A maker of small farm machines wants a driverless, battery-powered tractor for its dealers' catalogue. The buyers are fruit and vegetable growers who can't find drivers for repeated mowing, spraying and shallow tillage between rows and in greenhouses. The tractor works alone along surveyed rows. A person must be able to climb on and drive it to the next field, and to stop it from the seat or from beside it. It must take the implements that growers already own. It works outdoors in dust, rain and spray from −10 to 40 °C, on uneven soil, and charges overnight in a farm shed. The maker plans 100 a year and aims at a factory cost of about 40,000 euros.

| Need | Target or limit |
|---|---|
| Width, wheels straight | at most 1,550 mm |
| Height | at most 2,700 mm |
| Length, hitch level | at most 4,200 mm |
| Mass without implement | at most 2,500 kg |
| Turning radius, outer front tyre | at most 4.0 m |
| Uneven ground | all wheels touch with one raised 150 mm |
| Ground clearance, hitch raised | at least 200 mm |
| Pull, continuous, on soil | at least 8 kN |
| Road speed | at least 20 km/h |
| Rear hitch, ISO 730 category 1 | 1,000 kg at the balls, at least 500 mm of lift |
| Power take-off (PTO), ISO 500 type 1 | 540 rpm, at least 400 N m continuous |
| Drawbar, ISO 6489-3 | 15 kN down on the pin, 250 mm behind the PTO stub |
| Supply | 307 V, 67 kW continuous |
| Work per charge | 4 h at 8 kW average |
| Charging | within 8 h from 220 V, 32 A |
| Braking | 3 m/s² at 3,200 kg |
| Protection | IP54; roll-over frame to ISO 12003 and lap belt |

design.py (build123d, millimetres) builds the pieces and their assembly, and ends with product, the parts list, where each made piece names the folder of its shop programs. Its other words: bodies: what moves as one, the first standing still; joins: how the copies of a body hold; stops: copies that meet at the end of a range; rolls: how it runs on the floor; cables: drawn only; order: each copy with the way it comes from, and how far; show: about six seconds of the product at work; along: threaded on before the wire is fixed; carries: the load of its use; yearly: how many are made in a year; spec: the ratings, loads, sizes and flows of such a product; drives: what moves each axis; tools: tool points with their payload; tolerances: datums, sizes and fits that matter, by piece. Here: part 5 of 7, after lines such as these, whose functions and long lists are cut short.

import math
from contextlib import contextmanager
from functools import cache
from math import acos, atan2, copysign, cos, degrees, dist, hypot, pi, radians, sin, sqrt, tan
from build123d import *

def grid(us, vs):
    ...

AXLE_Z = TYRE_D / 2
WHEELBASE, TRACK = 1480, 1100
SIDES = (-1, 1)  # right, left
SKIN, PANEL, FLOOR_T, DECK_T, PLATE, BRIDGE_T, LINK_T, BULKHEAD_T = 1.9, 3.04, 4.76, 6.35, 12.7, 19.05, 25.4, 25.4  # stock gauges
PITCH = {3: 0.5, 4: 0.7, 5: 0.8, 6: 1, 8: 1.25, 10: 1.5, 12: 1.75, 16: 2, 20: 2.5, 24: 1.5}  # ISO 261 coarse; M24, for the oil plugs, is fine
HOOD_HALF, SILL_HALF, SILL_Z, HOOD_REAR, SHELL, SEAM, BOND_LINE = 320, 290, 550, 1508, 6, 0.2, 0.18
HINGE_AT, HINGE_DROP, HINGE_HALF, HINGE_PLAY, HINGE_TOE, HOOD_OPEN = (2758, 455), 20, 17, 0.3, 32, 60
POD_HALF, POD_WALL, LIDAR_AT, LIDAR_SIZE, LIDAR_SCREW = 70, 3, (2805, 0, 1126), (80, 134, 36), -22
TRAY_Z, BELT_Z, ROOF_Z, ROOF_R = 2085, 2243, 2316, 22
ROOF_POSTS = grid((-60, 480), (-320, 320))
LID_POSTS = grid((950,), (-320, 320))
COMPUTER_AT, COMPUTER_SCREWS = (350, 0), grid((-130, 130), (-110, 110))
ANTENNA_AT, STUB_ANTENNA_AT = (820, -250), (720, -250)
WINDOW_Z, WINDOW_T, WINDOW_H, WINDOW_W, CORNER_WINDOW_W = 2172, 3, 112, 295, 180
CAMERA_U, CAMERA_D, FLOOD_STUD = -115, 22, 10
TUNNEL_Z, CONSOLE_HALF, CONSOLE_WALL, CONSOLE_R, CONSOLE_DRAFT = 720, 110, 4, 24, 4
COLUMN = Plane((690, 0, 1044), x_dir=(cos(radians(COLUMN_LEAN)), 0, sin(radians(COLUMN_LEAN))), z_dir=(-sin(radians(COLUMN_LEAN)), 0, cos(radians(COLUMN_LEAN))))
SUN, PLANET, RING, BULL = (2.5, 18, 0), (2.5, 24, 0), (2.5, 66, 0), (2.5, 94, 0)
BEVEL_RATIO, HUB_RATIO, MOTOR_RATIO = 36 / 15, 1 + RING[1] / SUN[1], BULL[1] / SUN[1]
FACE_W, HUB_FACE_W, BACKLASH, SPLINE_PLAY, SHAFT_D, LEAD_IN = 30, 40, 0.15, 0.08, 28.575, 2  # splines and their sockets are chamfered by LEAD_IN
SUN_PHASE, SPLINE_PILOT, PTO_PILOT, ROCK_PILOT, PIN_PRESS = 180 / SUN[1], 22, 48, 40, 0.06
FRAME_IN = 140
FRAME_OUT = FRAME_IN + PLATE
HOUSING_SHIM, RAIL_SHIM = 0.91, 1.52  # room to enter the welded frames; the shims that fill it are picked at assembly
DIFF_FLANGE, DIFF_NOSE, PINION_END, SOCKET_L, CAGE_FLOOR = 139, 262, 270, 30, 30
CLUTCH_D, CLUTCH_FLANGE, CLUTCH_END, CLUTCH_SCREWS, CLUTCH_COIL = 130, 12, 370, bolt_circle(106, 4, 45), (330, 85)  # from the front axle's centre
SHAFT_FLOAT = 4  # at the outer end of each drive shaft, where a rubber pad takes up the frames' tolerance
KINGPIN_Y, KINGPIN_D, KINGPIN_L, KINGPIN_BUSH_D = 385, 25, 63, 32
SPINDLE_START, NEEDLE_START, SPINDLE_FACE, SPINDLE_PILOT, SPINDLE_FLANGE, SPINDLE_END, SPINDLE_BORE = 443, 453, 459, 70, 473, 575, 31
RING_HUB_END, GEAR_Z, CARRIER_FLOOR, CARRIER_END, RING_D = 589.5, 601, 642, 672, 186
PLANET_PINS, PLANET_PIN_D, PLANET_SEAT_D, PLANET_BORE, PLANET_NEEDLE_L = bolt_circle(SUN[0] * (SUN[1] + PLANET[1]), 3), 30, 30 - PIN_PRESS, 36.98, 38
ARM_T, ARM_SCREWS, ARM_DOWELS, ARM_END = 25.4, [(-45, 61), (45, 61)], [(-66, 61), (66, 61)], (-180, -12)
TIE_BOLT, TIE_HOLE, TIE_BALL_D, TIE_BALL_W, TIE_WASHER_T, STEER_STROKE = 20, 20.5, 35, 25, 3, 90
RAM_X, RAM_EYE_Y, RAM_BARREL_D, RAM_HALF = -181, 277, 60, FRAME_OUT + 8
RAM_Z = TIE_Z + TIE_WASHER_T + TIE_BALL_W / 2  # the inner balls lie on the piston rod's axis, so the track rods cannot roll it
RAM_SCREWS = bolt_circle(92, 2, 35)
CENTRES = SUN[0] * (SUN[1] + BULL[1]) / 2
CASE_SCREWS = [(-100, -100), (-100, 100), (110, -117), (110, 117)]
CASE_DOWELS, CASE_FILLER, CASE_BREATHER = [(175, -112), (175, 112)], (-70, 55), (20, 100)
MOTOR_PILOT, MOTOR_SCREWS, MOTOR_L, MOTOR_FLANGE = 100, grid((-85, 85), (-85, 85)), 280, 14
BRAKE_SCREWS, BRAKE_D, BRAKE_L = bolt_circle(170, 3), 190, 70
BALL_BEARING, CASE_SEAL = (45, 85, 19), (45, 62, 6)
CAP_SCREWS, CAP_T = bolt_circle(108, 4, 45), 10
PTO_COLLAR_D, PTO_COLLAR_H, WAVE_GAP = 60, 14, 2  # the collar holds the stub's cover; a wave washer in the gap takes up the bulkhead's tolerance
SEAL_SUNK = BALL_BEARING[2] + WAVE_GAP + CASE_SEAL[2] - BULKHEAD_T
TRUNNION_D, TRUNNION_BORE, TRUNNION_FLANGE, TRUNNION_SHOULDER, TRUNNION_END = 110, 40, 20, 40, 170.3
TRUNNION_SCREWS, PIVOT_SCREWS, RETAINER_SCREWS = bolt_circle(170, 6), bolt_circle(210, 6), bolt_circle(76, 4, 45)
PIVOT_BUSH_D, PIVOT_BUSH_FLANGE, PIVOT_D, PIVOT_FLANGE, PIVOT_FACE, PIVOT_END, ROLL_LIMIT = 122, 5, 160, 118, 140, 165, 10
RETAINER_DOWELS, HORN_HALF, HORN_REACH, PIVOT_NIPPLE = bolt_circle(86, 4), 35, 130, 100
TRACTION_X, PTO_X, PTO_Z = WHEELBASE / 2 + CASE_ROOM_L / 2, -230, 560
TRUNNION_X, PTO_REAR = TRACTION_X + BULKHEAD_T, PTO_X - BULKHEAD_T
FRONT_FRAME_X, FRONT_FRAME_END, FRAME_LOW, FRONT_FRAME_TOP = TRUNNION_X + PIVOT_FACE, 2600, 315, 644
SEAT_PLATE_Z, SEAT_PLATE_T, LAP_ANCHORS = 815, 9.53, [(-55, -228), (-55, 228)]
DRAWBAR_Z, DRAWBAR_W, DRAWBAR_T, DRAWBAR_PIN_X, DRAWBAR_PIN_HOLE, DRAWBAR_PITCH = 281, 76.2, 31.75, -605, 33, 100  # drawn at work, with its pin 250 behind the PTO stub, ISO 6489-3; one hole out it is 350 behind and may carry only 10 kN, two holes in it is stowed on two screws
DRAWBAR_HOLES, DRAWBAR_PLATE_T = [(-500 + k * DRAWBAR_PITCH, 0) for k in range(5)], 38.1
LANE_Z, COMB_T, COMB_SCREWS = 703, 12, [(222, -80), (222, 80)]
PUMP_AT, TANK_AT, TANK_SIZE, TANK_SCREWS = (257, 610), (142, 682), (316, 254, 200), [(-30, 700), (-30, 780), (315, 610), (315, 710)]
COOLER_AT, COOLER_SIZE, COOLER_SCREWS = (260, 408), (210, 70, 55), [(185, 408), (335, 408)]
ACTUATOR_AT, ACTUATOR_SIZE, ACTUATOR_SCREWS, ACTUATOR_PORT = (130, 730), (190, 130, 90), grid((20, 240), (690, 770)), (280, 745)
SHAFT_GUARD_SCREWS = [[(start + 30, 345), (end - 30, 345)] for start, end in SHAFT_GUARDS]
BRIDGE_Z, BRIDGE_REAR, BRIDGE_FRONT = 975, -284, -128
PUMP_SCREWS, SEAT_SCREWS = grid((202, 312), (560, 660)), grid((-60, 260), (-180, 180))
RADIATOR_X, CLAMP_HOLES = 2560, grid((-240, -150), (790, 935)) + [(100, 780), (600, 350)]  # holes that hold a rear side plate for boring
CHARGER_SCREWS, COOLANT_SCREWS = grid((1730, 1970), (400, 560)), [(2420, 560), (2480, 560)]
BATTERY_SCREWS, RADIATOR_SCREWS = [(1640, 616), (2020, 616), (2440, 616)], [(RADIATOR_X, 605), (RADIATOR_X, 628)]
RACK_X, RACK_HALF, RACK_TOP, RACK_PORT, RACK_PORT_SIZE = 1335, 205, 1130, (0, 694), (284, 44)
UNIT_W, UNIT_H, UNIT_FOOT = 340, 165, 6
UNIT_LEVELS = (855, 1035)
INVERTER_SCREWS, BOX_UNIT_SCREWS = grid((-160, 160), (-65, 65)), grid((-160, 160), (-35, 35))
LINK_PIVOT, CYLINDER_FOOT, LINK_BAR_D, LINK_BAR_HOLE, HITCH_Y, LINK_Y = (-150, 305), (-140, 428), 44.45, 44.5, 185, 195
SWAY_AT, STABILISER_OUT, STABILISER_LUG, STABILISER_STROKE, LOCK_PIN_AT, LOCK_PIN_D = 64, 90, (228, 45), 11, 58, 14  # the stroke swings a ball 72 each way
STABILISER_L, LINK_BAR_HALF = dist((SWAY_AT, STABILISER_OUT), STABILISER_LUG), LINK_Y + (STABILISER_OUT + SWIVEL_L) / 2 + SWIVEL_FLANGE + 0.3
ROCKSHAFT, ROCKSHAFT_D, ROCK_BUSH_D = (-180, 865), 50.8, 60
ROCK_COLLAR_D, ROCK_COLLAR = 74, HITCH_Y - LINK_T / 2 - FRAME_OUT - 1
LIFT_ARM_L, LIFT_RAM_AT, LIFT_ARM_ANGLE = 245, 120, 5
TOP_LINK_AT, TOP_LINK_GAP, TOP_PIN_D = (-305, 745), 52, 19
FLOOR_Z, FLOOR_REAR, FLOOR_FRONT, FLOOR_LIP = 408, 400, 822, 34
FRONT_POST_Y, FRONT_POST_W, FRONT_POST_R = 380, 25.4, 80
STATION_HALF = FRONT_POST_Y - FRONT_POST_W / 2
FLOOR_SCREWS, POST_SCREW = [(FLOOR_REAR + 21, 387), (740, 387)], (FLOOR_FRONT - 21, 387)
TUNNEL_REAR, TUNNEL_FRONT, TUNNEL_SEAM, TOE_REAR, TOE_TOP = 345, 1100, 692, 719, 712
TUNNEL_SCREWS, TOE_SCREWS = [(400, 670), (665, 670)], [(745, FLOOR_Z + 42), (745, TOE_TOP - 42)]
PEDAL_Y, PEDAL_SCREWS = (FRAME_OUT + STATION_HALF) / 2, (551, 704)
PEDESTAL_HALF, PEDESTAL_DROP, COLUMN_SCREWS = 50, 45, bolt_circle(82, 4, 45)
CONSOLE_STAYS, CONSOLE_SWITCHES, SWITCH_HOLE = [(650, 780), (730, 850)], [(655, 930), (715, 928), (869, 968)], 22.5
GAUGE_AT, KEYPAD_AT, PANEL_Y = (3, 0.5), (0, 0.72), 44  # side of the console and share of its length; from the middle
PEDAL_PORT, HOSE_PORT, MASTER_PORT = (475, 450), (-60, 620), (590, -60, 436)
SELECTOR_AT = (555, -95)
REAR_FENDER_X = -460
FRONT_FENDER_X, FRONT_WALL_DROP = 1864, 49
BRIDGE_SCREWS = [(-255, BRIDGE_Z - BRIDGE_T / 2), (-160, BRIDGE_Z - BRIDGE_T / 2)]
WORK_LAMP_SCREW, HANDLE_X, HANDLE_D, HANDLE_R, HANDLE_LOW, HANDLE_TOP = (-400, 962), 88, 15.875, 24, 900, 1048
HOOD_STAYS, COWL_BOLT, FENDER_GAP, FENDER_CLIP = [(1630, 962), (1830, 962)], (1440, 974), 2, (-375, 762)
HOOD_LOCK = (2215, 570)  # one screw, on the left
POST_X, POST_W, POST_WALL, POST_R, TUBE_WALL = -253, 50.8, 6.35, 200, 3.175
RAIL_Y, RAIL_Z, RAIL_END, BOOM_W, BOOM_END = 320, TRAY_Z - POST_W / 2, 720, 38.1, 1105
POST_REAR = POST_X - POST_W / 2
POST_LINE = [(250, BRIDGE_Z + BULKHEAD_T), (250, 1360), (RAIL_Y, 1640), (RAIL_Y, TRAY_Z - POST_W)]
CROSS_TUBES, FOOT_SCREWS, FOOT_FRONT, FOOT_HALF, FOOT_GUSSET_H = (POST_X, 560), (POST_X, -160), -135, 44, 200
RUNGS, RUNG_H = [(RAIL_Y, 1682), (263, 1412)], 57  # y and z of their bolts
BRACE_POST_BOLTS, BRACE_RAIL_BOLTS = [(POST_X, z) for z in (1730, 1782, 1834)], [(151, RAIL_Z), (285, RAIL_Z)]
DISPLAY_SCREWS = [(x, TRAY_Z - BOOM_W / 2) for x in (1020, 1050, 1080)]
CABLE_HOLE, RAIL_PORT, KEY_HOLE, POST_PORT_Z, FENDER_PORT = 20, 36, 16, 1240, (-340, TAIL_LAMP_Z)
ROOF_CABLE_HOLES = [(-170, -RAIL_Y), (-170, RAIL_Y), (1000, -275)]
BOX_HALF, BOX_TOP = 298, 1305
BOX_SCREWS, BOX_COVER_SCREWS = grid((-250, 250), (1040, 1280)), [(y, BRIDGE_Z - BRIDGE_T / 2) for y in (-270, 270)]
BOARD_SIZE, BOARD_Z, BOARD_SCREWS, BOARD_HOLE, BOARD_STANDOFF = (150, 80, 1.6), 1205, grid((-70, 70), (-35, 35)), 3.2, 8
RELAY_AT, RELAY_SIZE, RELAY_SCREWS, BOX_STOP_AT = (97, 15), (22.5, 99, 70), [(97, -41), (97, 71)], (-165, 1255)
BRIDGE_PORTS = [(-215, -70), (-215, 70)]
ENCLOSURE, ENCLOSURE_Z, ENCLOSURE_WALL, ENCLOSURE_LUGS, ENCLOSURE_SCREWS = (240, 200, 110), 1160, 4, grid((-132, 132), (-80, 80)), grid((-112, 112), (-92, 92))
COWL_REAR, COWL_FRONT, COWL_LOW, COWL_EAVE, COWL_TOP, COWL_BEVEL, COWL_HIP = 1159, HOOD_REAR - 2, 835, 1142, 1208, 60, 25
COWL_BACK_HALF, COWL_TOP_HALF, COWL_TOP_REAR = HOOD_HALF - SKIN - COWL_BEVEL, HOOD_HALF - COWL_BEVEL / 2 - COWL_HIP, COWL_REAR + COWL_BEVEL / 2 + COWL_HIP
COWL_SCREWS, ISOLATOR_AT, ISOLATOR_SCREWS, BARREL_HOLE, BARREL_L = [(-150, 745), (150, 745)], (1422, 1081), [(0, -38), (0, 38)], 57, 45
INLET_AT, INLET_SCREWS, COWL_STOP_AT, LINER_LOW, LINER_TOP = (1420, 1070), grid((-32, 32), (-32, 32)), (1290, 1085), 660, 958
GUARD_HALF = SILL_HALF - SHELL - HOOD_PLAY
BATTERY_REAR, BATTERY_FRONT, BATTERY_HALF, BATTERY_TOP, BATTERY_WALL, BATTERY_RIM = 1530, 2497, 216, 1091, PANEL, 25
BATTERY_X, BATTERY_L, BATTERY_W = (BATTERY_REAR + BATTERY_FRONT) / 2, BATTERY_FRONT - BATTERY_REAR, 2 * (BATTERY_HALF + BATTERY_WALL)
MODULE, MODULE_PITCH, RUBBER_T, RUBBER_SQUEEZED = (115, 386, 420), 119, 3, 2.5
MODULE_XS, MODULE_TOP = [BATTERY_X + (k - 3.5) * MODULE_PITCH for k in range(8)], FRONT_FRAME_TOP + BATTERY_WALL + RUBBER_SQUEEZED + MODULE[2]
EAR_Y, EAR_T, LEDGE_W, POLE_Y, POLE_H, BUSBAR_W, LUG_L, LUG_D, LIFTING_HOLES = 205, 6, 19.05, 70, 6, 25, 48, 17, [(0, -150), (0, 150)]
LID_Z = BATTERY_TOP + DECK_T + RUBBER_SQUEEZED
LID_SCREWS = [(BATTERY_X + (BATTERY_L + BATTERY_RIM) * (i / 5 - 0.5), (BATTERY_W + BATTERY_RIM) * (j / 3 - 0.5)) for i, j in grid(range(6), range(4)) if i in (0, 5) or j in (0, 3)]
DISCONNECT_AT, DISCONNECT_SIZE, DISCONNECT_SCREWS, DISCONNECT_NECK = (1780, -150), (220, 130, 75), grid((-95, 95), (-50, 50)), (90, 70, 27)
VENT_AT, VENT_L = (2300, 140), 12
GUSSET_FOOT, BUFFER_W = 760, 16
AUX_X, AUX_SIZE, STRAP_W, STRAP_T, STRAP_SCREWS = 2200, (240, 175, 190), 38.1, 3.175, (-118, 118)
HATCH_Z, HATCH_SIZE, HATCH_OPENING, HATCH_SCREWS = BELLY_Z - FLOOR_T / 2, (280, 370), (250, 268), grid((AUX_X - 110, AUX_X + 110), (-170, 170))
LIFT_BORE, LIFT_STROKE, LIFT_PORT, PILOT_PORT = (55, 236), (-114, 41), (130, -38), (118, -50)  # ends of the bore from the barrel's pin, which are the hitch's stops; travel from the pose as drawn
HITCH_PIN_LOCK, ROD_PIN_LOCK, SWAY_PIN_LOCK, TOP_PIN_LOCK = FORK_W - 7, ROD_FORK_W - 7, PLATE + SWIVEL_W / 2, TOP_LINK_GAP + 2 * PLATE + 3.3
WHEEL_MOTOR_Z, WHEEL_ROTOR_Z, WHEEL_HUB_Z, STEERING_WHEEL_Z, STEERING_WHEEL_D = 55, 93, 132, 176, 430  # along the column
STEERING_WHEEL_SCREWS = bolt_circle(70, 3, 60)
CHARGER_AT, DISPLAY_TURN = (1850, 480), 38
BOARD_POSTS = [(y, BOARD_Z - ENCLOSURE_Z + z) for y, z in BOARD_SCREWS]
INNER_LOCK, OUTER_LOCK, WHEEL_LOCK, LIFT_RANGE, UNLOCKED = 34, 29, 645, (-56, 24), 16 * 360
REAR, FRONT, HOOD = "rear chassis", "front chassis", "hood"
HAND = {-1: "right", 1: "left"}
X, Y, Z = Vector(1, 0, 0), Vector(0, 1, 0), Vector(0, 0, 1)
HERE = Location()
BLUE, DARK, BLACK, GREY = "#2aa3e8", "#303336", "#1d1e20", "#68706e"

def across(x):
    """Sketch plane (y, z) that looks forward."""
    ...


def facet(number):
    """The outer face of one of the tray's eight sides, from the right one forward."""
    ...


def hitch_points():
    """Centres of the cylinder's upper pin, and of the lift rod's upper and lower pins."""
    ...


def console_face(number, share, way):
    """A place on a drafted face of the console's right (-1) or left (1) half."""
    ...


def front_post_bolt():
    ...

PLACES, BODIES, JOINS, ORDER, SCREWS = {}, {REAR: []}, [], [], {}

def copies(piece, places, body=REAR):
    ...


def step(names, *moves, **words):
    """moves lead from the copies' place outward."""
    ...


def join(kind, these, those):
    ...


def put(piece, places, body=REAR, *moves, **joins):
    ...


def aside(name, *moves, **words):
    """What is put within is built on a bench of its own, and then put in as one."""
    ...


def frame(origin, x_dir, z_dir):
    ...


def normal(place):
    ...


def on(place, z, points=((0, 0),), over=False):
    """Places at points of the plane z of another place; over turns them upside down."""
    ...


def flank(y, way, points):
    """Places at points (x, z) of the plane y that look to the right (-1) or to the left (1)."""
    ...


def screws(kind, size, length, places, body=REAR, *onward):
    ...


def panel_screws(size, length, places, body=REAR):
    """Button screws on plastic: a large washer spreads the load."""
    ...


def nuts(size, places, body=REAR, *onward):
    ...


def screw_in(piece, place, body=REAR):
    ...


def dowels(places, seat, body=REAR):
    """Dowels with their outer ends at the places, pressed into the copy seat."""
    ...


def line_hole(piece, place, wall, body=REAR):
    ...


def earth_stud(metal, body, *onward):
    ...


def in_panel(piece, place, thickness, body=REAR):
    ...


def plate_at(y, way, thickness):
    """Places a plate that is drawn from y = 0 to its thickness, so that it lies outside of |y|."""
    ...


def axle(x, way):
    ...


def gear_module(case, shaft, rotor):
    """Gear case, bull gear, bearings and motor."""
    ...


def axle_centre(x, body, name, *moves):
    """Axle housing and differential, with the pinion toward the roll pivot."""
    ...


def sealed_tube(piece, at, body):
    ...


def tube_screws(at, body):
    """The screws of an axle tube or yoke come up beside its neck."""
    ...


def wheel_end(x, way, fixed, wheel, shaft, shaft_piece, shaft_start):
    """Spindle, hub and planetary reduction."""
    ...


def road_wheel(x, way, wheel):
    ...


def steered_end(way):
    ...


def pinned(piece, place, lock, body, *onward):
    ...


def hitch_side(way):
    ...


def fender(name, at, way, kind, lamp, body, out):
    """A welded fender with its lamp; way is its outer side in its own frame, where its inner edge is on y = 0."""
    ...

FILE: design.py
TRACTION, PTO = frame((TRACTION_X, 0, AXLE_Z), Z, -X), frame((PTO_X, 0, PTO_Z), Z, X)
PIVOT = frame((TRUNNION_X, 0, AXLE_Z), Z, X)


def build_rear_chassis():
    right = put("Rear side plate", plate_at(FRAME_IN, -1, PLATE))
    cross = put("Traction bulkhead", TRACTION, REAR, Y * 30, weld=right) + put("PTO bulkhead", PTO, REAR, Y * 30, weld=right)
    cross += put("Drawbar plate", HERE, REAR, Y * 300, weld=right)
    plates = right + put("Rear side plate", plate_at(FRAME_IN, 1, PLATE), REAR, Y * 90, weld=cross)
    put("Seat plate", HERE, REAR, Z * 30, weld=plates)
    bridge = put("Bridge", HERE, REAR, Z * 30, weld=plates)
    earth_stud(cross[:1], REAR)
    put("Top link lug", [plate_at(TOP_LINK_GAP / 2, way, PLATE) for way in SIDES], REAR, X * -30, weld=cross[1:2])
    put("PTO guard", HERE, REAR, X * -30, weld=cross[1:2])
    for way, plate, port in zip(SIDES, plates, BRIDGE_PORTS):
        cheek = put("Hitch cheek", plate_at(FRAME_OUT, way, PLATE), REAR, Y * way * 30, weld=[plate])
        put("Cylinder stub", flank(way * FRAME_IN, way, [CYLINDER_FOOT]), REAR, Y * way * 40, weld=cheek + [plate])
        line_hole("Entry grommet", Pos(*port, BRIDGE_Z), bridge)
        line_hole("Entry grommet", flank(way * FRAME_OUT, way, [HOSE_PORT])[0], [plate])
    with aside("PTO drive", X * 200, Z * -560):
        gear_module(PTO, "pto", "pto rotor")
    put("Wave washer", on(PTO, -BALL_BEARING[2] - WAVE_GAP), REAR, X * -200)
    with aside("PTO cap", X * -200):
        cap = PTO * Pos(0, 0, -BULKHEAD_T) * Rot(180, 0, 0)
        put("Case seal", on(cap, SEAL_SUNK, over=True), REAR, X * 20, press=put("PTO cap", cap))
    screws("Cap", 8, 25, on(cap, CAP_T, CAP_SCREWS))
    screw_in("Oil plug", on(PTO, -BULKHEAD_T, [CASE_FILLER], True)[0])  # this case is filled and checked from behind
    put("PTO cover", cap, "pto cover", X * -200)
    with aside("traction drive", X * -40, Z * -420):
        brake = gear_module(TRACTION, "drive shaft", "traction rotor") * Pos(0, 0, MOTOR_L)
        step(copies("Brake magnet", brake) + copies("Brake disc", brake * Rot(0, 0, SUN_PHASE), "traction rotor"), X * -40)
        screws("Cap", 8, 90, on(brake, BRAKE_L, BRAKE_SCREWS))
    for case in (PTO, TRACTION):
        screws("Cap", 12, 45, on(case, -BULKHEAD_T, CASE_SCREWS, True))
    put("Hydraulic pump", flank(-FRAME_IN, 1, [PUMP_AT]), REAR, Z * -400)
    screws("Cap", 8, 25, flank(-FRAME_OUT, -1, PUMP_SCREWS))
    put("Oil cooler", flank(-FRAME_IN, 1, [COOLER_AT]), REAR, Z * -200)
    screws("Cap", 8, 25, flank(-FRAME_OUT, -1, COOLER_SCREWS))
    put("Brake actuator", flank(FRAME_OUT, 1, [ACTUATOR_AT]), REAR, Y * 60)
    screws("Cap", 8, 16, flank(FRAME_OUT + 4, 1, ACTUATOR_SCREWS))
    line_hole("Grommet", flank(FRAME_OUT, 1, [ACTUATOR_PORT])[0], plates[1:])
    put("Oil tank", flank(-FRAME_OUT, -1, [TANK_AT]), REAR, Y * -60)
    screws("Cap", 8, 16, flank(-FRAME_OUT - 4, -1, TANK_SCREWS))
    axle_centre(0, REAR, "rear axle", Z * -330)
    with aside("rear drive shaft", X * 580):
        place = frame((PINION_END - SOCKET_L + SHAFT_FLOAT, 0, AXLE_Z), Z, X)
        put("Shaft pad", on(place, -SHAFT_FLOAT / 2), "drive shaft", X * -20, glue=put("Drive shaft", place, "drive shaft"))
    put("Wave washer", on(TRACTION, -BALL_BEARING[2] - WAVE_GAP), REAR, X * 30)
    with aside("trunnion", X * 40):
        trunnion = put("Trunnion", PIVOT)
        put("Case seal", on(PIVOT, SEAL_SUNK, over=True), REAR, X * -20, press=trunnion)
        dowels(on(PIVOT, TRUNNION_END + 22, RETAINER_DOWELS), trunnion)
    screws("Cap", 16, 45, on(PIVOT, TRUNNION_FLANGE, TRUNNION_SCREWS))
    for way in SIDES:
        with aside(HAND[way] + " axle tube", Y * way * 40):
            sealed_tube("Axle tube", axle(0, way), REAR)
        tube_screws(axle(0, way), REAR)
        wheel_end(0, way, REAR, f"rear {HAND[way]} wheel", "rear axle", "Rear half shaft", CAGE_FLOOR)
    for way, plate in zip(SIDES, plates):
        put("Rockshaft bush", flank(way * FRAME_OUT, way, [ROCKSHAFT]), REAR, Y * way * 35, press=[plate])
        screw_in("Grease nipple", frame((ROCKSHAFT[0] + ROCK_COLLAR_D / 2, way * (FRAME_OUT + ROCK_COLLAR / 2), ROCKSHAFT[1]), Y, X))
    arm_way = Vector(-cos(radians(LIFT_ARM_ANGLE)), 0, sin(radians(LIFT_ARM_ANGLE)))
    put("Rockshaft", frame((ROCKSHAFT[0], HITCH_Y + LINK_T / 2, ROCKSHAFT[1]), arm_way, -Y), "rockshaft", Y * 400)
    put("Link bar", flank(-LINK_BAR_HALF, 1, [LINK_PIVOT]), REAR, Y * 1000)
    for way in SIDES:
        hitch_side(way)
    pinned("Top link pin", flank(-TOP_LINK_GAP / 2 - PLATE, -1, [TOP_LINK_AT])[0], TOP_PIN_LOCK, REAR, X * -300)  # the top link stays with the implement
    put("Drawbar", Pos(0, 0, DRAWBAR_Z - DRAWBAR_T / 2), REAR, Z * -60)
    screws("Cap", 20, 55, on(HERE, DRAWBAR_Z - DRAWBAR_T, DRAWBAR_HOLES[1:4], True))
    put("Cable comb", HERE, REAR, X * 30)
    panel_screws(6, 25, on(TRACTION, -BULKHEAD_T - COMB_T, COMB_SCREWS, True))


def build_front_chassis():
    with aside("front frame", X * 150):
        right = put("Front side plate", plate_at(FRAME_IN, -1, PLATE), FRONT)
        cross = put("Pivot bulkhead", on(PIVOT, PIVOT_FACE + BULKHEAD_T), FRONT, Y * 30, weld=right)
        plates = right + put("Front side plate", plate_at(FRAME_IN, 1, PLATE), FRONT, Y * 30, weld=cross)
        for way, plate in zip(SIDES, plates):
            put("Roll stop", on(PIVOT, PIVOT_FACE + BULKHEAD_T * (1 + (way > 0)), over=way > 0), FRONT, Z * 170, weld=cross + [plate])
        rack = put("Electronics rack", HERE, FRONT, Z * 30, weld=plates)
        for way, plate in zip(SIDES, plates):
            put("Rack gusset", Pos(RACK_X + DECK_T / 2, 0, FRONT_FRAME_TOP) * plate_at(FRAME_OUT - DECK_T, way, DECK_T), FRONT, Z * 30, weld=rack + [plate])
        for metal in (cross, rack):
            earth_stud(metal, FRONT)
        belly = put("Belly plate", HERE, FRONT, Z * -30, weld=plates)
        put("Weld nut", on(HERE, HATCH_Z + FLOOR_T, HATCH_SCREWS), FRONT, Z * 320, weld=belly)
        for way in SIDES:
            guard = put("Nose guard " + HAND[way], HERE, FRONT, Y * way * 40, weld=belly)
        put("Weld nut", flank(GUARD_HALF - FLOOR_T, -1, [HOOD_LOCK]), FRONT, Y * -20, Z * 100, weld=guard)
        lugs = put("Hinge lug", [plate_at(HINGE_HALF + HINGE_PLAY, way, DECK_T) for way in SIDES], FRONT, Z * -60, weld=belly)
        put("Hinge stop", HERE, FRONT, Z * -30, weld=lugs)
        line_hole("Edge guard", frame((COWL_REAR, *RACK_PORT), Y, -X), rack, FRONT)
        line_hole("Edge guard", frame((RACK_X + DECK_T / 2, *RACK_PORT), Y, X), rack, FRONT)
        with aside("pivot housing", X * -50):
            housing = put("Pivot housing", PIVOT, FRONT)
            screw_in("Grease nipple", PIVOT * frame((0, -PIVOT_D / 2, PIVOT_NIPPLE), X, -Y), FRONT)
            put("Pivot bush", on(PIVOT, TRUNNION_SHOULDER + PIVOT_BUSH_FLANGE, over=True), FRONT, X * -60, press=housing)
            put("Pivot bush", on(PIVOT, PIVOT_END), FRONT, X * 60, press=housing)
        screws("Cap", 16, 45, on(PIVOT, PIVOT_FLANGE, PIVOT_SCREWS, True), FRONT)
    put("Pivot retainer", on(PIVOT, TRUNNION_END), REAR, X * 30, Z * 300)
    screws("Cap", 12, 45, on(PIVOT, TRUNNION_END + LINK_T, RETAINER_SCREWS))
    shaft = put("Front drive shaft", frame((WHEELBASE / 2, 0, AXLE_Z), Z, X), "drive shaft", X * 260, Z * -200)
    put("Shaft pad", frame((WHEELBASE - CLUTCH_END + SOCKET_L - SHAFT_FLOAT / 2, 0, AXLE_Z), Z, X), "drive shaft", X * 20, Z * -200, glue=shaft)
    axle_centre(WHEELBASE, FRONT, "front axle", X * 40, Z * -330)
    ram = frame((WHEELBASE + RAM_X, 0, RAM_Z), X, -Y)
    step(copies("Steering barrel", ram, FRONT) + copies("Steering rod", ram, "steering rod"), Y * -480)
    screws("Cap", 12, 20, on(ram, RAM_HALF, RAM_SCREWS), FRONT)
    for way in SIDES:
        steered_end(way)
    for piece, body, points in zip(("Rear shaft guard", "Front shaft guard"), (REAR, FRONT), SHAFT_GUARD_SCREWS):
        put(piece, HERE, body, Z * -60)
        for way in SIDES:
            screws("Button", 8, 16, flank(way * (FRAME_OUT + PANEL), way, points), body)


def build_supply():
    put("Charger", flank(FRAME_IN, -1, [CHARGER_AT]), FRONT, Z * 300)
    screws("Cap", 8, 25, flank(FRAME_OUT, 1, CHARGER_SCREWS), FRONT)
    put("Coolant pump", flank(-FRAME_IN, 1, [(COOLANT_SCREWS[0][0] + 30, COOLANT_SCREWS[0][1])]), FRONT, Z * 150)
    screws("Cap", 8, 25, flank(-FRAME_OUT, -1, COOLANT_SCREWS), FRONT)
    for piece, way, height, pattern in (("Inverter", -1, 0, INVERTER_SCREWS), ("Inverter", -1, 1, INVERTER_SCREWS), ("Junction box", 1, 0, BOX_UNIT_SCREWS), ("Converter", 1, 1, BOX_UNIT_SCREWS)):
        foot = frame((RACK_X + way * DECK_T / 2, 0, UNIT_LEVELS[height]), Y, X * way)
        put(piece, foot, FRONT, X * way * 30)
        screws("Cap", 6, 12, on(foot, UNIT_FOOT, pattern), FRONT)
    with aside("battery", Z * 550):
        tray, walls = put("Battery tray", HERE, FRONT), []
        put("Battery rail", [plate_at(FRAME_OUT + RAIL_SHIM, way, DECK_T) for way in SIDES], FRONT, Z * -30, weld=tray)
        for way in SIDES:
            wall = put("Battery side", plate_at(BATTERY_HALF, way, BATTERY_WALL), FRONT, Y * way * 30, weld=tray)
            stays = put("Hood stay", flank(way * (BATTERY_HALF + BATTERY_WALL), way, HOOD_STAYS), FRONT, Y * way * 30, weld=wall)
            gussets = put("Stay gusset", [frame((x, way * (BATTERY_HALF + BATTERY_WALL), 0), X * way, Z) for x, _ in HOOD_STAYS], FRONT, Y * way * 110, weld=wall)
            join("weld", gussets, stays)
            put("Hood buffer", flank(way * (HOOD_HALF + 1 - BUFFER_W), way, HOOD_STAYS), FRONT, Y * way * 30, press=stays)
            put("Module ledge", frame((BATTERY_X, way * (BATTERY_HALF - LEDGE_W / 2), MODULE_TOP - EAR_T - LEDGE_W / 2), X * way, Z), FRONT, Z * 80, weld=wall)
            walls += wall
        put("Battery rim", HERE, FRONT, Z * 30, weld=tray + walls)
        earth_stud(tray, FRONT)
        put("Battery mat", Pos(BATTERY_X, 0, FRONT_FRAME_TOP + BATTERY_WALL), FRONT, Z * 470, glue=tray)
        put("Battery module", [Pos(x, 0, MODULE_TOP) * Rot(0, 0, 180 * k) for k, x in enumerate(MODULE_XS)], FRONT, Z * 470)
        screws("Cap", 8, 20, on(HERE, MODULE_TOP, grid(MODULE_XS, (-EAR_Y, EAR_Y))), FRONT)
        put("Busbar", on(HERE, MODULE_TOP + POLE_H, [(x + MODULE_PITCH / 2, POLE_Y * (-1) ** k) for k, x in enumerate(MODULE_XS[:-1])]), FRONT, Z * 40)
        put("Cable lug", on(HERE, MODULE_TOP + POLE_H, [(MODULE_XS[k], -POLE_Y) for k in (0, -1)]), FRONT, Z * 40)
        screws("Cap", 8, 12, on(HERE, MODULE_TOP + POLE_H + PANEL, grid(MODULE_XS, (-POLE_Y, POLE_Y))), FRONT)
        put("Battery gasket", HERE, FRONT, Z * 30)
        with aside("battery lid", Z * 50):
            put("Battery lid", HERE, FRONT)
            put("Battery disconnect", Pos(*DISCONNECT_AT, LID_Z + BATTERY_WALL), FRONT, Z * 40)
            screws("Button", 6, 12, on(Pos(*DISCONNECT_AT), LID_Z, DISCONNECT_SCREWS, True), FRONT)
            in_panel("Battery vent", Pos(*VENT_AT, LID_Z + BATTERY_WALL), BATTERY_WALL, FRONT)
        screws("Button", 6, 12, on(HERE, LID_Z + BATTERY_WALL, LID_SCREWS), FRONT)
    put("Rail shim", [plate_at(FRAME_OUT, way, RAIL_SHIM) for way in SIDES], FRONT, X * 1000)
    put("Radiator", Pos(RADIATOR_X, 0, 0), FRONT, Z * 80)
    for way in SIDES:
        screws("Cap", 12, 20, flank(way * (FRAME_OUT + RAIL_SHIM + DECK_T), way, BATTERY_SCREWS), FRONT)
        screws("Button", 8, 16, flank(way * (FRAME_OUT + 4), way, RADIATOR_SCREWS), FRONT)
    with aside("12 V battery", Z * -230):
        put("Battery hatch", HERE, FRONT)
        put("Auxiliary battery", Pos(AUX_X, 0, HATCH_Z), FRONT, Z * 30)
        put("Battery strap", HERE, FRONT, Z * 220)
        screws("Button", 6, 16, on(HERE, HATCH_Z - FLOOR_T, [(AUX_X, y) for y in STRAP_SCREWS], True), FRONT)
        nuts(6, on(HERE, HATCH_Z + STRAP_T, [(AUX_X, y) for y in STRAP_SCREWS]), FRONT)
    screws("Button", 8, 20, on(HERE, HATCH_Z - FLOOR_T, HATCH_SCREWS, True), FRONT)

def build_station():
    column = Location(COLUMN)
    up = normal(column)
    for way in SIDES:
        put("Floor", Pos(0, way * PEDAL_Y, 0), REAR, Y * way * 30)
        screws("Button", 8, 16, flank(way * (FRAME_OUT + PANEL), way, FLOOR_SCREWS))
    with aside("tunnel", Z * 330):
        tunnel = put("Tunnel", HERE)
        legs = put("Pedestal leg", [plate_at(PEDESTAL_HALF, way, FLOOR_T) for way in SIDES], REAR, Z * 30, weld=tunnel)
        put("Pedestal top", on(column, -PEDESTAL_DROP), REAR, up * 30, weld=legs)
        for way, leg in zip(SIDES, legs):
            put("Tunnel side", plate_at(FRAME_OUT, way, PANEL), REAR, Y * way * 30, weld=tunnel)
            put("Console stay", flank(way * (PEDESTAL_HALF + FLOOR_T), way, CONSOLE_STAYS), REAR, Y * way * 30, weld=[leg])
        in_panel("Selector", Pos(*SELECTOR_AT, TUNNEL_Z), FLOOR_T)
    step(copies("Steering unit", column) + copies("Steering spool", column, "steering wheel"), up * -10, X * 150)
    step(copies("Steering motor", column) + copies("Steering rotor", column, "steering wheel"), up * 60)
    screws("Cap", 10, 30, on(column, 8 - PEDESTAL_DROP, COLUMN_SCREWS))
    put("Steering wheel", column, "steering wheel", up * 30)
    screws("Button", 8, 30, on(column, WHEEL_HUB_Z + 16, STEERING_WHEEL_SCREWS), "steering wheel")
    with aside("left console", Y * 130):
        put("Console left", HERE)
        in_panel("Gauge", Location(console_face(*GAUGE_AT, 1)), CONSOLE_WALL)
    with aside("right console", Y * -130):
        put("Console right", HERE)
        places = flank(-CONSOLE_HALF, -1, CONSOLE_SWITCHES) + [Location(console_face(*at, -1)) for at in (GAUGE_AT, KEYPAD_AT)]
        for piece, place in zip(("Stop button", "Key switch", "Lamp switch", "Gauge", "Keypad"), places):
            in_panel(piece, place, CONSOLE_WALL)
    for way in SIDES:
        panel_screws(6, 16, flank(way * CONSOLE_HALF, way, CONSOLE_STAYS))
        screws("Button", 8, 16, flank(way * (FRAME_OUT + PANEL), way, TUNNEL_SCREWS))
        put("Toe board", on(HERE, (FLOOR_Z + TOE_TOP) / 2, over=way < 0), REAR, Y * way * 30)
        screws("Button", 8, 16, flank(way * (FRAME_OUT + 2 * PANEL), way, TOE_SCREWS))
        put("Brake pedal" if way > 0 else "Pedal", Pos(0, way * PEDAL_Y, 0), REAR, Z * 30)
        screws("Cap", 6, 20, on(HERE, FLOOR_Z + 6, [(x, way * PEDAL_Y) for x in PEDAL_SCREWS]))
        nuts(6, on(HERE, FLOOR_Z - PANEL, [(x, way * PEDAL_Y) for x in PEDAL_SCREWS], True))


def build_roll_frame():
    rails = []
    with aside("roll frame", Z * 100):
        for way in SIDES:
            if way > 0:
                cross = put("Roof cross tube", [Pos(x, 0, RAIL_Z) for x in CROSS_TUBES], REAR, Y * 30, weld=rails)
            rails += put("Roof rail", Pos(0, way * RAIL_Y, RAIL_Z), REAR, Y * way * 30)
            post = put("Rear post " + HAND[way], HERE, REAR, Z * -30, weld=rails[-1:])
            foot = put("Post foot", Pos(0, way * POST_LINE[0][0], 0), REAR, Z * -30, weld=post)
            put("Foot gusset", Pos(0, way * POST_LINE[0][0], 0), REAR, X * 120, weld=post + foot)
            put("Rail cap", Pos(POST_REAR - DECK_T, way * RAIL_Y, RAIL_Z), REAR, X * -30, weld=rails[-1:])
            cap = put("Rail cap", Pos(RAIL_END, way * RAIL_Y, RAIL_Z), REAR, X * 30, weld=rails[-1:])
            boom = put("Roof boom", Pos(0, way * RAIL_Y, TRAY_Z - BOOM_W / 2), REAR, X * 30, weld=cap)
            put("Boom sleeve", flank(way * (RAIL_Y + BOOM_W / 2), way, DISPLAY_SCREWS), REAR, Y * way * 45, weld=boom)
            for tube, points in ((post, BRACE_POST_BOLTS), (rails[-1:], BRACE_RAIL_BOLTS)):
                put("Frame sleeve", flank(way * (RAIL_Y + POST_W / 2), way, points), REAR, Y * way * 60, weld=tube)
            put("Frame sleeve", [frame((POST_REAR, way * y, z), Y, -X) for y, z in RUNGS], REAR, X * -60, weld=post)
            put("Post boss", flank(way * (RAIL_Y + POST_W / 2), way, [front_post_bolt()]), REAR, Y * way * 30, weld=rails[-1:])
        join("weld", rails[-1:], cross)
    screws("Cap", 16, 40, on(HERE, BRIDGE_Z - BRIDGE_T, grid(FOOT_SCREWS, (-POST_LINE[0][0], POST_LINE[0][0])), True))
    for piece, (y, z) in zip(("Upper rung", "Lower rung"), RUNGS):
        back = frame((POST_REAR, 0, z), Y, -X)
        put(piece, HERE, REAR, X * -30)
        screws("Button", 10, 70, on(back, DECK_T, [(-y, 0), (y, 0)]))
        nuts(10, on(back, -POST_W, [(-y, 0), (y, 0)], True))
    for way in SIDES:
        out, bolts = Y * way, BRACE_POST_BOLTS + BRACE_RAIL_BOLTS
        put("Brace", plate_at(RAIL_Y + POST_W / 2, way, DECK_T), REAR, out * 30)
        screws("Button", 10, 70, flank(way * (RAIL_Y + POST_W / 2 + DECK_T), way, bolts))
        nuts(10, flank(way * (RAIL_Y - POST_W / 2), -way, bolts), REAR, Z * -100, X * 1500)
        with aside(HAND[way] + " front post", out * 30):
            post = put("Front post", Pos(0, way * FRONT_POST_Y, 0))
            put("Post sleeve", flank(way * (STATION_HALF + FRONT_POST_W), way, [POST_SCREW, front_post_bolt()]), REAR, out * 30, weld=post)
        screws("Button", 8, 35, flank(way * (STATION_HALF + FRONT_POST_W), way, [front_post_bolt()]))
        screws("Button", 8, 40, flank(way * (STATION_HALF + FRONT_POST_W), way, [POST_SCREW]))
        fender(HAND[way] + " rear fender", Pos(REAR_FENDER_X, way * STATION_HALF, 0), way, "Rear fender", "Tail lamp", REAR, out)
        screws("Button", 8, 16, flank(way * (STATION_HALF + PANEL), way, [*BRIDGE_SCREWS, FLOOR_SCREWS[0], FENDER_CLIP]))  # the last takes the clip of the tail lamp's lead
        nuts(8, flank(way * (STATION_HALF - PANEL), -way, [FLOOR_SCREWS[0], POST_SCREW, FENDER_CLIP]))
        for wall, place in ((f"Rear post {HAND[way]}-1", flank(way * (POST_LINE[0][0] - POST_W / 2), -way, [(POST_X, POST_PORT_Z)])), (f"Tunnel side-{1 + (way > 0)}", flank(way * (FRAME_OUT + PANEL), way, [PEDAL_PORT])),
                            (f"Rear fender wall-{1 + (way > 0)}", flank(way * STATION_HALF, -way, [FENDER_PORT]))):
            put("Grommet", place, REAR, normal(place[0]) * 15, X * -60, Z * 1800, press=[wall])
    put("Work lamp", Pos(WORK_LAMP_SCREW[0], -STATION_HALF, WORK_LAMP_SCREW[1]), REAR, Y * 60)
    screws("Button", 8, 16, flank(-STATION_HALF - PANEL, -1, [WORK_LAMP_SCREW]))
    back = Location(across(POST_REAR - SKIN))
    with aside("control box", X * -180):
        base, board = back * Pos(0, ENCLOSURE_Z, SKIN), ENCLOSURE_WALL + BOARD_STANDOFF
        put("Control box", HERE)
        enclosure = put("Enclosure", base, REAR, X * 160)
        screws("Button", 6, 16, on(base, -SKIN, ENCLOSURE_LUGS, True))
        nuts(6, on(base, ENCLOSURE_WALL, ENCLOSURE_LUGS))
        for place in on(HERE, ENCLOSURE_Z - ENCLOSURE[1] / 2, BRIDGE_PORTS, True):
            line_hole("Entry grommet", place, enclosure)
        put("Controller board", on(base, board, [(0, BOARD_Z - ENCLOSURE_Z)]), REAR, X * 150)
        put("Safety relay", on(base, board), REAR, X * 150)
        screws("Button", 3, 6, on(base, board + BOARD_SIZE[2], BOARD_POSTS + RELAY_SCREWS))
        put("Enclosure lid", on(base, ENCLOSURE[2]), REAR, X * 50)
        screws("Button", 4, 12, on(base, ENCLOSURE[2] + ENCLOSURE_WALL, ENCLOSURE_SCREWS))
    screws("Button", 6, 8, on(back, 0, BOX_SCREWS, True))
    for way in (1, -1):
        in_panel("Stop button", flank(way * (BOX_HALF + SKIN / 2), way, [BOX_STOP_AT])[0], SKIN)
    put("Control box cover", HERE, REAR, X * 170, Z * 150, Y * -1000)
    screws("Button", 6, 12, on(Location(across(BRIDGE_FRONT)), SKIN, BOX_COVER_SCREWS))
    put("Seat", HERE, REAR, Z * 20, Y * -20, Z * 300)
    screws("Cap", 8, 16, on(HERE, SEAT_PLATE_Z + SEAT_PLATE_T + 5, SEAT_SCREWS))
    for piece, anchor in zip(("Belt reel", "Belt buckle"), on(HERE, SEAT_PLATE_Z + SEAT_PLATE_T, LAP_ANCHORS)):
        put(piece, anchor, REAR, Z * 30)
    screws("Cap", 12, 30, on(HERE, SEAT_PLATE_Z + SEAT_PLATE_T + 4, LAP_ANCHORS))
    nuts(12, on(HERE, SEAT_PLATE_Z, LAP_ANCHORS, True), REAR, X * -220)


def build_canopy():
    with aside("canopy", Z * 100):
        tray = put("Canopy tray", HERE)
        for number in range(8):
            face = Location(facet(number))
            put("Corner window" if number % 2 else "Lamp window", face, REAR, normal(face) * 20, glue=tray)
            in_panel("Camera", face * Pos(0 if number % 2 else CAMERA_U, 0, WINDOW_T), WINDOW_T + SHELL)
            if number % 2 == 0:
                put("Flood lamp", on(face, WINDOW_T), REAR, normal(face) * 30)
                nuts(FLOOD_STUD, on(face, -SHELL, over=True))
        put("Grommet", on(HERE, TRAY_Z + SHELL, ROOF_CABLE_HOLES), REAR, Z * 170, press=tray)
        put("Canopy gasket", HERE, REAR, Z * 20, glue=tray)
        put("Computer", Pos(*COMPUTER_AT, TRAY_Z + SHELL), REAR, Z * 170)
        panel_screws(6, 16, on(Pos(*COMPUTER_AT), TRAY_Z, COMPUTER_SCREWS, True))
    put("Roof post", on(HERE, TRAY_Z + SHELL, ROOF_POSTS + LID_POSTS), REAR, Z * 170)
    for way in SIDES:
        screws("Cap", 8, 25, on(HERE, TRAY_Z - TUBE_WALL, [p for p in ROOF_POSTS + LID_POSTS if p[1] * way > 0], True), REAR, Z * -50, Y * way * 400)
    with aside("canopy lid", Z * 100):
        put("Canopy lid", HERE)
        put("Antenna", Pos(*ANTENNA_AT, ROOF_Z), REAR, Z * 40)
        nuts(16, on(HERE, ROOF_Z - SHELL, [ANTENNA_AT], True))
        in_panel("Stub antenna", Pos(*STUB_ANTENNA_AT, ROOF_Z), SHELL)
    panel_screws(8, 20, on(HERE, ROOF_Z, ROOF_POSTS + LID_POSTS))
    put("Display", Pos(0, -RAIL_Y - BOOM_W / 2, 0), REAR, Y * -30)
    screws("Button", 6, 12, flank(-RAIL_Y - BOOM_W / 2 - 6, -1, DISPLAY_SCREWS))


def build_cowl():
    with aside("cowl", X * -2, Z * 560):
        cowl = put("Cowl", HERE, FRONT)
        for way in SIDES:
            put("Weld nut", flank(way * (HOOD_HALF - SKIN), -way, [COWL_BOLT]), FRONT, Y * way * -20, Z * -300, weld=cowl)
        earth_stud(cowl, FRONT, Z * -400)
        back = put("Cowl back", HERE, FRONT, X * -80, weld=cowl)
        for way in SIDES:
            inward = Vector(1, -way, 0)
            put("Cowl corner", frame((COWL_REAR + COWL_BEVEL / 2, way * (COWL_BACK_HALF + COWL_BEVEL / 2), 0), inward, Z), FRONT, inward * -40, weld=cowl + back)
            put("Arch liner", on(HERE, (LINER_LOW + LINER_TOP) / 2, over=way < 0), FRONT, Z * -240, weld=cowl + back)
        put("Cowl trim", HERE, FRONT, X * 30, glue=cowl)
        in_panel("Stop button", flank(HOOD_HALF, 1, [COWL_STOP_AT])[0], SKIN, FRONT)
        isolator, inlet = (flank(way * HOOD_HALF, way, [at])[0] for way, at in zip(SIDES, (ISOLATOR_AT, INLET_AT)))
        step(copies("Isolator body", isolator, FRONT) + copies("Isolator handle", isolator, FRONT), Y * -60)
        put("Charge inlet", inlet, FRONT, Y * 60)
        for place, flange, pattern in ((isolator, 3, ISOLATOR_SCREWS), (inlet, 4, INLET_SCREWS)):
            screws("Button", 6, 16, on(place, flange, pattern), FRONT)
            for nut in on(place, -SKIN, pattern, True):
                nuts(6, [nut], FRONT, normal(nut) * 40, X * 300)
    screws("Button", 6, 8, on(Location(across(COWL_REAR)), -SKIN, COWL_SCREWS, True), FRONT)
    for way in SIDES:
        wall = way * (HOOD_HALF + FENDER_GAP)
        put("Panel washer M8", flank(way * HOOD_HALF, way, [COWL_BOLT]), FRONT, Y * way * 10)
        fender(HAND[way] + " front fender", Pos(FRONT_FENDER_X, wall, 0) * Rot(0, 0, 180), -way, "Front fender", "Marker lamp", FRONT, Y * way)
        for length, points in ((25, HOOD_STAYS), (20, [COWL_BOLT])):
            screws("Button", 8, length, flank(wall + way * FLOOR_T, way, points), FRONT, Y * way * 80, Z * -200, Y * way * 400)


def build_hood():
    with aside("hood", X * 10, Z * 800):  # bonded on the bench
        halves = []
        for way in SIDES:
            with aside(HAND[way] + " hood", Y * way * 40):
                halves += put("Hood " + HAND[way], HERE, HOOD)
                grille = put("Grille " + HAND[way], HERE, HOOD, Y * way * 60, glue=halves[-1:])
                for lamp in ("Indicator ", "Headlamp "):
                    put(lamp + HAND[way], HERE, HOOD, Y * way * 60, glue=grille)
                put("Hood seal " + HAND[way], HERE, HOOD, Y * way * 60, glue=halves[-1:])
        join("glue", halves[:1], halves[1:])
        put("Hood hinge", HERE, HOOD, X * -30, Z * -120, glue=halves)
        with aside("lidar pod", Z * 60):
            put("Lidar pod", HERE, HOOD, glue=halves)
            put("Lidar", Pos(LIDAR_AT), HOOD, X * 120)
            for way in SIDES:
                panel_screws(6, 12, flank(way * POD_HALF, way, [(LIDAR_AT[0] + LIDAR_SCREW, LIDAR_AT[2])]), HOOD)
    cheek = HINGE_HALF + HINGE_PLAY + DECK_T
    screws("Cap", 10, 60, flank(-cheek, -1, [HINGE_AT]), FRONT)
    nuts(10, flank(cheek, 1, [HINGE_AT]), FRONT)
    panel_screws(8, 20, flank(SILL_HALF, 1, [HOOD_LOCK]), "hood lock")


def hinge(name, parent, at, axis, limits=None, moves=None, **words):
    return {"name": name, "type": "hinge", "on": parent, "moves": moves or name, "at": at, "axis": axis, **({"range": limits} if limits else {}), **words}


def slide(*sizes, **words):
    return {**hinge(*sizes, **words), "type": "slide"}


def mechanism():
    """Joints, the pins that close their loops, and the gearing."""
    ram_pin, rod_top, rod_low = hitch_points()
    joints = [hinge("chassis roll", REAR, (TRUNNION_X + PIVOT_FLANGE, 0, AXLE_Z), X, (-ROLL_LIMIT, ROLL_LIMIT), FRONT, holds_by="load"),
              slide("steer", FRONT, (WHEELBASE + RAM_X, 0, RAM_Z), Y, (-STEER_STROKE, STEER_STROKE), "steering rod"),
              hinge("lift", REAR, (ROCKSHAFT[0], 0, ROCKSHAFT[1]), Y, LIFT_RANGE, "rockshaft"),
              hinge("steering wheel", REAR, COLUMN.origin, COLUMN.z_dir),
              hinge("pto", REAR, (PTO_X, 0, PTO_Z), X),
              slide("pto cover", REAR, (PTO_REAR - CAP_T, 0, PTO_Z), -X, (0, 200), loose=True),
              {**hinge("hood lock", FRONT, (HOOD_LOCK[0], SILL_HALF, HOOD_LOCK[1]), Y, (0, UNLOCKED), pitch=PITCH[8], comes_out=True), "type": "screw"},
              hinge(HOOD, FRONT, (HINGE_AT[0], 0, HINGE_AT[1]), Y, (0, HOOD_OPEN), after={"hood lock": UNLOCKED}),
              hinge("pto rotor", REAR, (0, 0, PTO_Z + CENTRES), X),
              hinge("drive shaft", REAR, (TRACTION_X, 0, AXLE_Z), X),
              hinge("traction rotor", REAR, (TRACTION_X - MOTOR_L, 0, AXLE_Z + CENTRES), X),
              hinge("rear axle", REAR, (0, 0, AXLE_Z), Y),
              hinge("front axle", FRONT, (WHEELBASE, 0, AXLE_Z), Y)]
    # The differentials are listed locked and the front clutch engaged, as in straight pulling; in a turn at field speed the clutch is out and all four wheels find their own speeds
    loops, couples = [], [
        {"follows": "rear axle", "drive": "rear right wheel", "ratio": HUB_RATIO, "between": ["Sun gear-1", "Planet gear-1"], "planet": True},
        {"follows": "drive shaft", "drive": "rear axle", "ratio": -BEVEL_RATIO, "between": ["Differential pinion-1", "Differential cage-1"], "unit": True},
        {"follows": "traction rotor", "drive": "drive shaft", "ratio": -MOTOR_RATIO, "between": ["Motor pinion-2", "Bull gear-1"]},
        {"follows": "front axle", "drive": "drive shaft", "ratio": -1 / BEVEL_RATIO, "between": ["Differential cage-2", "Differential pinion-2"], "unit": True},
        {"follows": "pto rotor", "drive": "pto", "ratio": -MOTOR_RATIO, "between": ["Motor pinion-1", "PTO gear-1"]}]
    for number, way in enumerate(SIDES, 1):
        hand, kingpin, beside = HAND[way], (WHEELBASE, way * KINGPIN_Y, AXLE_Z), lambda point, y=HITCH_Y: (point[0], way * y, point[1])
        sway, tube, lug, lock = (Plane(PLACES[piece][number - 1]) for piece in ("Link knuckle", "Stabiliser tube", "Stabiliser rod", "Lock pin"))
        joints += [hinge(hand + " knuckle", FRONT, kingpin, Z, tuple(sorted((way * INNER_LOCK, -way * OUTER_LOCK)))),
                   hinge(hand + " tie rod", hand + " knuckle", (WHEELBASE + ARM_END[0], way * (KINGPIN_Y + ARM_END[1]), RAM_Z), Z),
                   hinge(hand + " stub shaft", hand + " knuckle", (WHEELBASE, way * SPINDLE_FACE, AXLE_Z), Y),
                   hinge(hand + " swivel", REAR, beside(LINK_PIVOT, LINK_Y), Y),
                   hinge(hand + " lower link", hand + " swivel", sway.origin, sway.z_dir),
                   hinge(hand + " stabiliser", hand + " swivel", tube.origin, tube.z_dir),
                   slide(hand + " lock pin", hand + " stabiliser", lock.origin, lock.z_dir, (0, 60), comes_out=True),
                   slide(hand + " sway", hand + " stabiliser", tube.origin + tube.x_dir * LOCK_PIN_AT, tube.x_dir, (-STABILISER_STROKE, STABILISER_STROKE), after={hand + " lock pin": 60}),
                   {**hinge(hand + " lift rod", "rockshaft", beside(rod_top), Y), "type": "ball"},
                   hinge(hand + " lift barrel", REAR, beside(CYLINDER_FOOT), Y),
                   slide(hand + " lift ram", hand + " lift barrel", beside(ram_pin), (Vector(beside(ram_pin)) - Vector(beside(CYLINDER_FOOT))).normalized(), LIFT_STROKE)]
        loops += [{"between": [hand + " tie rod", "steering rod"], "at": (WHEELBASE + RAM_X, way * RAM_EYE_Y, RAM_Z), "axis": Z, "type": "ball"},
                  {"between": [hand + " lift rod", hand + " lower link"], "at": beside(rod_low, LINK_Y), "axis": Y, "type": "ball"},
                  {"between": [hand + " sway", hand + " lower link"], "at": lug.origin, "axis": lug.z_dir},
                  {"between": [hand + " lift ram", "rockshaft"], "at": beside(ram_pin), "axis": Y}]
        couples.append({"follows": hand + " stub shaft", "drive": "front axle", "ratio": 1, "between": [f"Joint bell-{number}", f"Joint star-{number}"]})
    for number, (x, way, wheel) in enumerate(WHEELS):
        joints.append(hinge(wheel, HAND[way] + " knuckle" if x else REAR, (x, way * TRACK / 2, AXLE_Z), Y))
        if number:
            couples.append({"follows": wheel, "drive": HAND[way] + " stub shaft" if x else "rear axle", "ratio": 1 / HUB_RATIO, "between": [f"Planet gear-{3 * number + 1}", f"Sun gear-{number + 1}"], "planet": True})
        for k, pin in enumerate(on(axle(x, way), GEAR_Z + HUB_FACE_W / 2, PLANET_PINS), 1):
            joints.append(hinge(f"{wheel} planet {k}", wheel, pin.position, Y))
            couples.append({"follows": f"{wheel} planet {k}", "drive": wheel, "ratio": -RING[1] / PLANET[1], "between": [f"Planet gear-{3 * number + k}", f"Ring gear-{number + 1}"], "planet": True})
    return {"joints": joints, "loops": loops, "couples": couples}


WHEELS = [(x, way, f"{end} {HAND[way]} wheel") for x, end in ((0, "rear"), (WHEELBASE, "front")) for way in SIDES]
for stage in (build_rear_chassis, build_front_chassis, build_supply, build_station, build_roll_frame, build_canopy, build_cowl, build_hood):
    stage()
for corner in WHEELS:
    road_wheel(*corner)


def made(material, finish, *names, **words):
    return {name: {"folder": name.lower().replace(" ", "_"), "material": material, "finish": finish, **words} for name in names}


def unit(sold_as, finish, material="steel", **grams):
    """The pieces of a bought unit, each with its mass."""
    return {name.replace("_", " "): {"bought": sold_as, "finish": finish, "material": material, "grams": mass} for name, mass in grams.items()}


def thread(size, plane, points, depth, male=False, pitch=None):
    """Threads that run into the plane, as holes do."""
    return [{"male": male, "d": size, "pitch": pitch or PITCH[size], "from": plane.from_local_coords((u, v, 0)), "to": plane.from_local_coords((u, v, -depth))} for u, v in points]


STEEL, SHEET, CENTRE = "structural steel S355", "mild steel S235", [(0, 0)]
PIECES = {
    **made("ASA", BLUE + " plastic", "Hood left", "Hood right", "Canopy lid", "Wheel cover"),
    **made("ASA", DARK + " plastic", "Grille left", "Grille right", "Canopy tray"),
    **made("ASA", GREY + " plastic", "Console left", "Console right"),
    **made("PA12", DARK + " plastic", "Lidar pod", "Hood hinge"),
    **made("rubber EPDM", "black rubber", "Cable comb", "Battery mat", "Battery gasket"),
    **made("copper", "#e8641b paint", "Busbar"),
    **made("acrylic", "#0e1012 plastic", "Lamp window", "Corner window"),
    **made("FR4", "green plastic", "Controller board"),
    **made(SHEET, BLUE + " paint", "Fender top", "Front fender skirt", "Rear fender skirt", "Front fender wall", "Rear fender wall", "Brace", "Upper rung", "Lower rung"),
    **made(SHEET, "#1c72d0 paint", "Tunnel", "Tunnel side", "Toe board"),
    **made(SHEET, DARK + " paint", "Cowl", "Cowl back", "Nose guard left", "Nose guard right", "Belly plate", "Floor", "Control box", "Control box cover", "Post boss",
           "Roof boom", "Rail cap", "Frame sleeve", "Post sleeve", "Boom sleeve", "Grab handle", "Cowl corner", "Arch liner", "Battery hatch", "Hinge lug", "Hinge stop"),
    **made(STEEL, DARK + " paint", "Rear post left", "Rear post right", "Front post", "Post foot", "Foot gusset", "Roof rail", "Roof cross tube"),
    **made(SHEET, BLACK + " paint", "Cover spider", "Electronics rack", "Rack gusset", "Seat plate", "PTO guard", "Battery strap", "Pedestal leg", "Pedestal top", "Console stay", "Rear shaft guard", "Front shaft guard"),
    **made(SHEET, "#66788a paint", "Battery tray", "Battery side", "Battery rail", "Battery rim", "Module ledge", "Battery lid", "Hood stay", "Stay gusset"),
    **made("steel DC01", "steel", "Hub shim"),
    **made("galvanised steel DX51D", "zinc steel", "Housing shim", "Rail shim"),
    **made("steel C45", "steel", "Wheel brake disc"),
    **made(STEEL, BLACK + " paint", "Rear side plate", "Front side plate", "Traction bulkhead", "PTO bulkhead", "Pivot bulkhead", "Bridge", "Drawbar plate", "Top link lug", "Lift arm", "Lower link", "Lift rod",
           "Hitch cheek", "Cylinder stub", "Swivel block", "Swivel jaw", "Link knuckle", "Stabiliser lug", "Steering arm", "Pivot retainer", "Roll stop"),
    **made(STEEL, "zinc steel", "End washer", "PTO cap"),
    **made("cast iron", BLACK + " paint", "Axle housing", "Gear case"),
    **made("ductile iron", BLACK + " paint", "Axle tube", "Axle yoke", "Knuckle", "Hub", "Planet carrier", "Pivot housing"),
    **made("alloy steel 42CrMo4", "blackened steel", "Spindle", "Trunnion", "Rear half shaft", "Front half shaft", "Stub shaft", "Drive shaft", "Front drive shaft", "PTO shaft", "Rockshaft", "Link bar", "Ring hub"),
    **made("alloy steel 42CrMo4", BLACK + " paint", "Drawbar"),  # sawn from tempered flat bar
    **made("alloy steel 42CrMo4", "steel", "Ring gear"),  # broached from tempered tube and not quenched again: 200 MPa in its teeth at peak torque
    **made("case-hardening steel 16MnCr5", "steel", "Sun gear", "Planet gear", "Motor pinion", "Bull gear", "PTO gear", "Planet pin", "Kingpin"),
    **made("phosphor bronze", "bronze", "Kingpin bush", "Pivot bush", "Rockshaft bush", "Swivel bush"),
    **made("aluminium 6061-T6", "aluminium", "Roof post", "Cover spacer"),
    **unit("tractor wheel W8 x 18, 8 x 275, with 10.5/80-18 10 PR traction tyre, 1550 kg at 30 km/h", "#3b3a35 rubber", "rubber NR", Tyre=34000),
    **unit("tractor wheel W8 x 18, 8 x 275, with 10.5/80-18 10 PR traction tyre, 1550 kg at 30 km/h", "#1558a8 paint", Rim=22000),
    **unit("taper roller bearing 30214, 70 x 125 x 26.25", "ground steel", "bearing steel 100Cr6", Taper_outer_ring=412, Taper_inner_ring=838),
    **unit("ball bearing 6209, 45 x 85 x 19", "ground steel", "bearing steel 100Cr6", Bearing_outer=270, Bearing_inner=140),
    **unit("needle bearing B-2416, 38.1 x 47.625 x 25.4", "ground steel", Shaft_needles=100),
    **unit("needle bearing HK3038, 30 x 37 x 38", "ground steel", Planet_needles=76),
    **unit("hardened thrust washer LS3047, 30 x 47 x 3", "ground steel", "bearing steel 100Cr6", Thrust_washer=24),
    **unit("hardened dowel pin ISO8734 12 m6 x 40", "ground steel", "bearing steel 100Cr6", Dowel=35),
    **unit("shaft seal DIN 3760 AS 100 x 130 x 12", "black rubber", "rubber NBR", Hub_seal=110),
    **unit("shaft seal 45 x 62 x 6 with dust lip", "black rubber", "rubber NBR", Case_seal=16),
    **unit("shaft seal 28 x 72 x 10 with dust lip", "black rubber", "rubber NBR", Yoke_seal=50),
    **unit("shaft seal 1 1/2 inch x 52 x 7 with dust lip", "black rubber", "rubber NBR", Spindle_seal=13),
    **unit("O-ring 194 x 3", "black rubber", "rubber NBR", Hub_O_ring=5),
    **unit("O-ring 95 x 3", "black rubber", "rubber NBR", Tube_O_ring=3),
    **unit("wave washer for bearing 6209, 72 x 84.4 x 0.6, 4 high when free", "blackened steel", "spring steel", Wave_washer=7),
    **unit("push-on cover for a PTO stub, 60 x 100", "black rubber", "rubber EPDM", PTO_cover=105),
    **unit("press-in wheel stud M20 x 1.5 x 78, 10.9, knurl 21", "blackened steel", Wheel_stud=240),
    **unit("flanged wheel nut DIN 74361 H, M20 x 1.5", "zinc steel", Wheel_nut=120),
    **unit("floating brake caliper with pads, 66 piston, radial mount, for a 310 x 12.7 disc", BLACK + " paint", "ductile iron", Brake_caliper=5200),
    **unit("self-adhesive EPDM foam strip 6 x 3", "black rubber", "foam", Canopy_gasket=12),
    **unit("bevel gearbox 36:15 with self-locking differential, drop-in axle unit", BLACK + " paint", Differential_carrier=19000, Differential_cage=12000, Differential_pinion=3500),
    **unit("front-drive dog clutch 1000 N m, engaged by its spring, released by a 12 V 16 W solenoid", BLACK + " paint", Clutch_housing=3200, Clutch_shaft=2000),
    **unit("constant-velocity ball joint 84 with boot, 16-tooth splines, 1500 N m", "steel", Joint_bell=1050, Joint_star=430),
    **unit("liquid-cooled permanent-magnet motor 307 V 30 kW, 95 N m, 175 N m peak, 9000 rpm, with resolver", "aluminium", Motor_stator=36000, Motor_rotor=18000),
    **unit("spring-applied parking brake 125 N m, 9000 rpm, 12 V 50 W, 190 x 70, with release screws for towing", "zinc steel", Brake_magnet=9500, Brake_disc=900),
    **unit("double-rod hydraulic steering cylinder 50/30 x 180, rod ends tapped M20 x 1.5, with position sensor, 180 bar", BLACK + " paint", Steering_barrel=3900, Steering_rod=3000),
    **unit("single-acting hydraulic cylinder 50/30 x 155, bushed eye and fork, pilot-operated load-holding valve, position sensor, 180 bar", BLACK + " paint", Lift_barrel=3200, Lift_ram=2400),
    **unit("electro-hydraulic pump 307 V 7.5 kW, 20 l/min, IP67, with speed-controlled driver and block of relief (175 bar), steering priority, raise and lower valves", "aluminium", Hydraulic_pump=24000),
    **unit("hydraulic oil tank 15 l with baffle, return filter, vented filler cap and O-ring spigots", BLACK + " paint", Oil_tank=7500),
    **unit("brazed plate oil cooler, oil to coolant, 20 l/min", "steel", "stainless steel 316", Oil_cooler=1600),
    **unit("electro-hydraulic brake actuator 12 V 200 W, 70 bar, with accumulator, pedal inlet and CAN; it brakes when its enable drops", "aluminium", "aluminium", Brake_actuator=5500),
    **unit("hydrostatic steering unit 63 cm3 with 140 bar relief and shock valves", BLACK + " paint", Steering_unit=4700, Steering_spool=650),
    **unit("automatic steering motor 12 V 100 W, 10 N m, with encoder, driver and column", "#1c72d0 paint", "aluminium", Steering_motor=3800, Steering_rotor=2400),
    **unit("steering wheel 430", DARK + " plastic", "PP", Steering_wheel=1500),
    **unit("low-back tractor seat with presence switch", DARK + " plastic", "PVC", Seat=12000),
    **unit("retractable lap belt ISO 3776, reel", BLACK + " plastic", Belt_reel=700),
    **unit("lap belt buckle ISO 3776 on its stalk", BLACK + " plastic", Belt_buckle=300),
    **unit("floor brake pedal with 19 master cylinder, reservoir and Hall sensor 5 V", BLACK + " paint", "aluminium", Brake_pedal=1700),
    **unit("Hall-effect floor pedal 5 V", BLACK + " plastic", "PA6-GF30", Pedal=600),  # the treadle swings on its spring; drawn as one piece, as are buttons, key and joystick
    **unit("lift rod fork, 22 pin, M20 shank", BLACK + " paint", Rod_fork=1800),
    **unit("weld-in hitch ball joint, ISO 730 category 1, bore 22.4, 35 wide", "zinc steel", Ball_socket=120, Link_ball=220, Rod_ball=220),
    **unit("telescopic hitch stabiliser 170, stroke 22, eye and fork for 24 pins", BLACK + " paint", Stabiliser_tube=1100, Stabiliser_rod=1000),
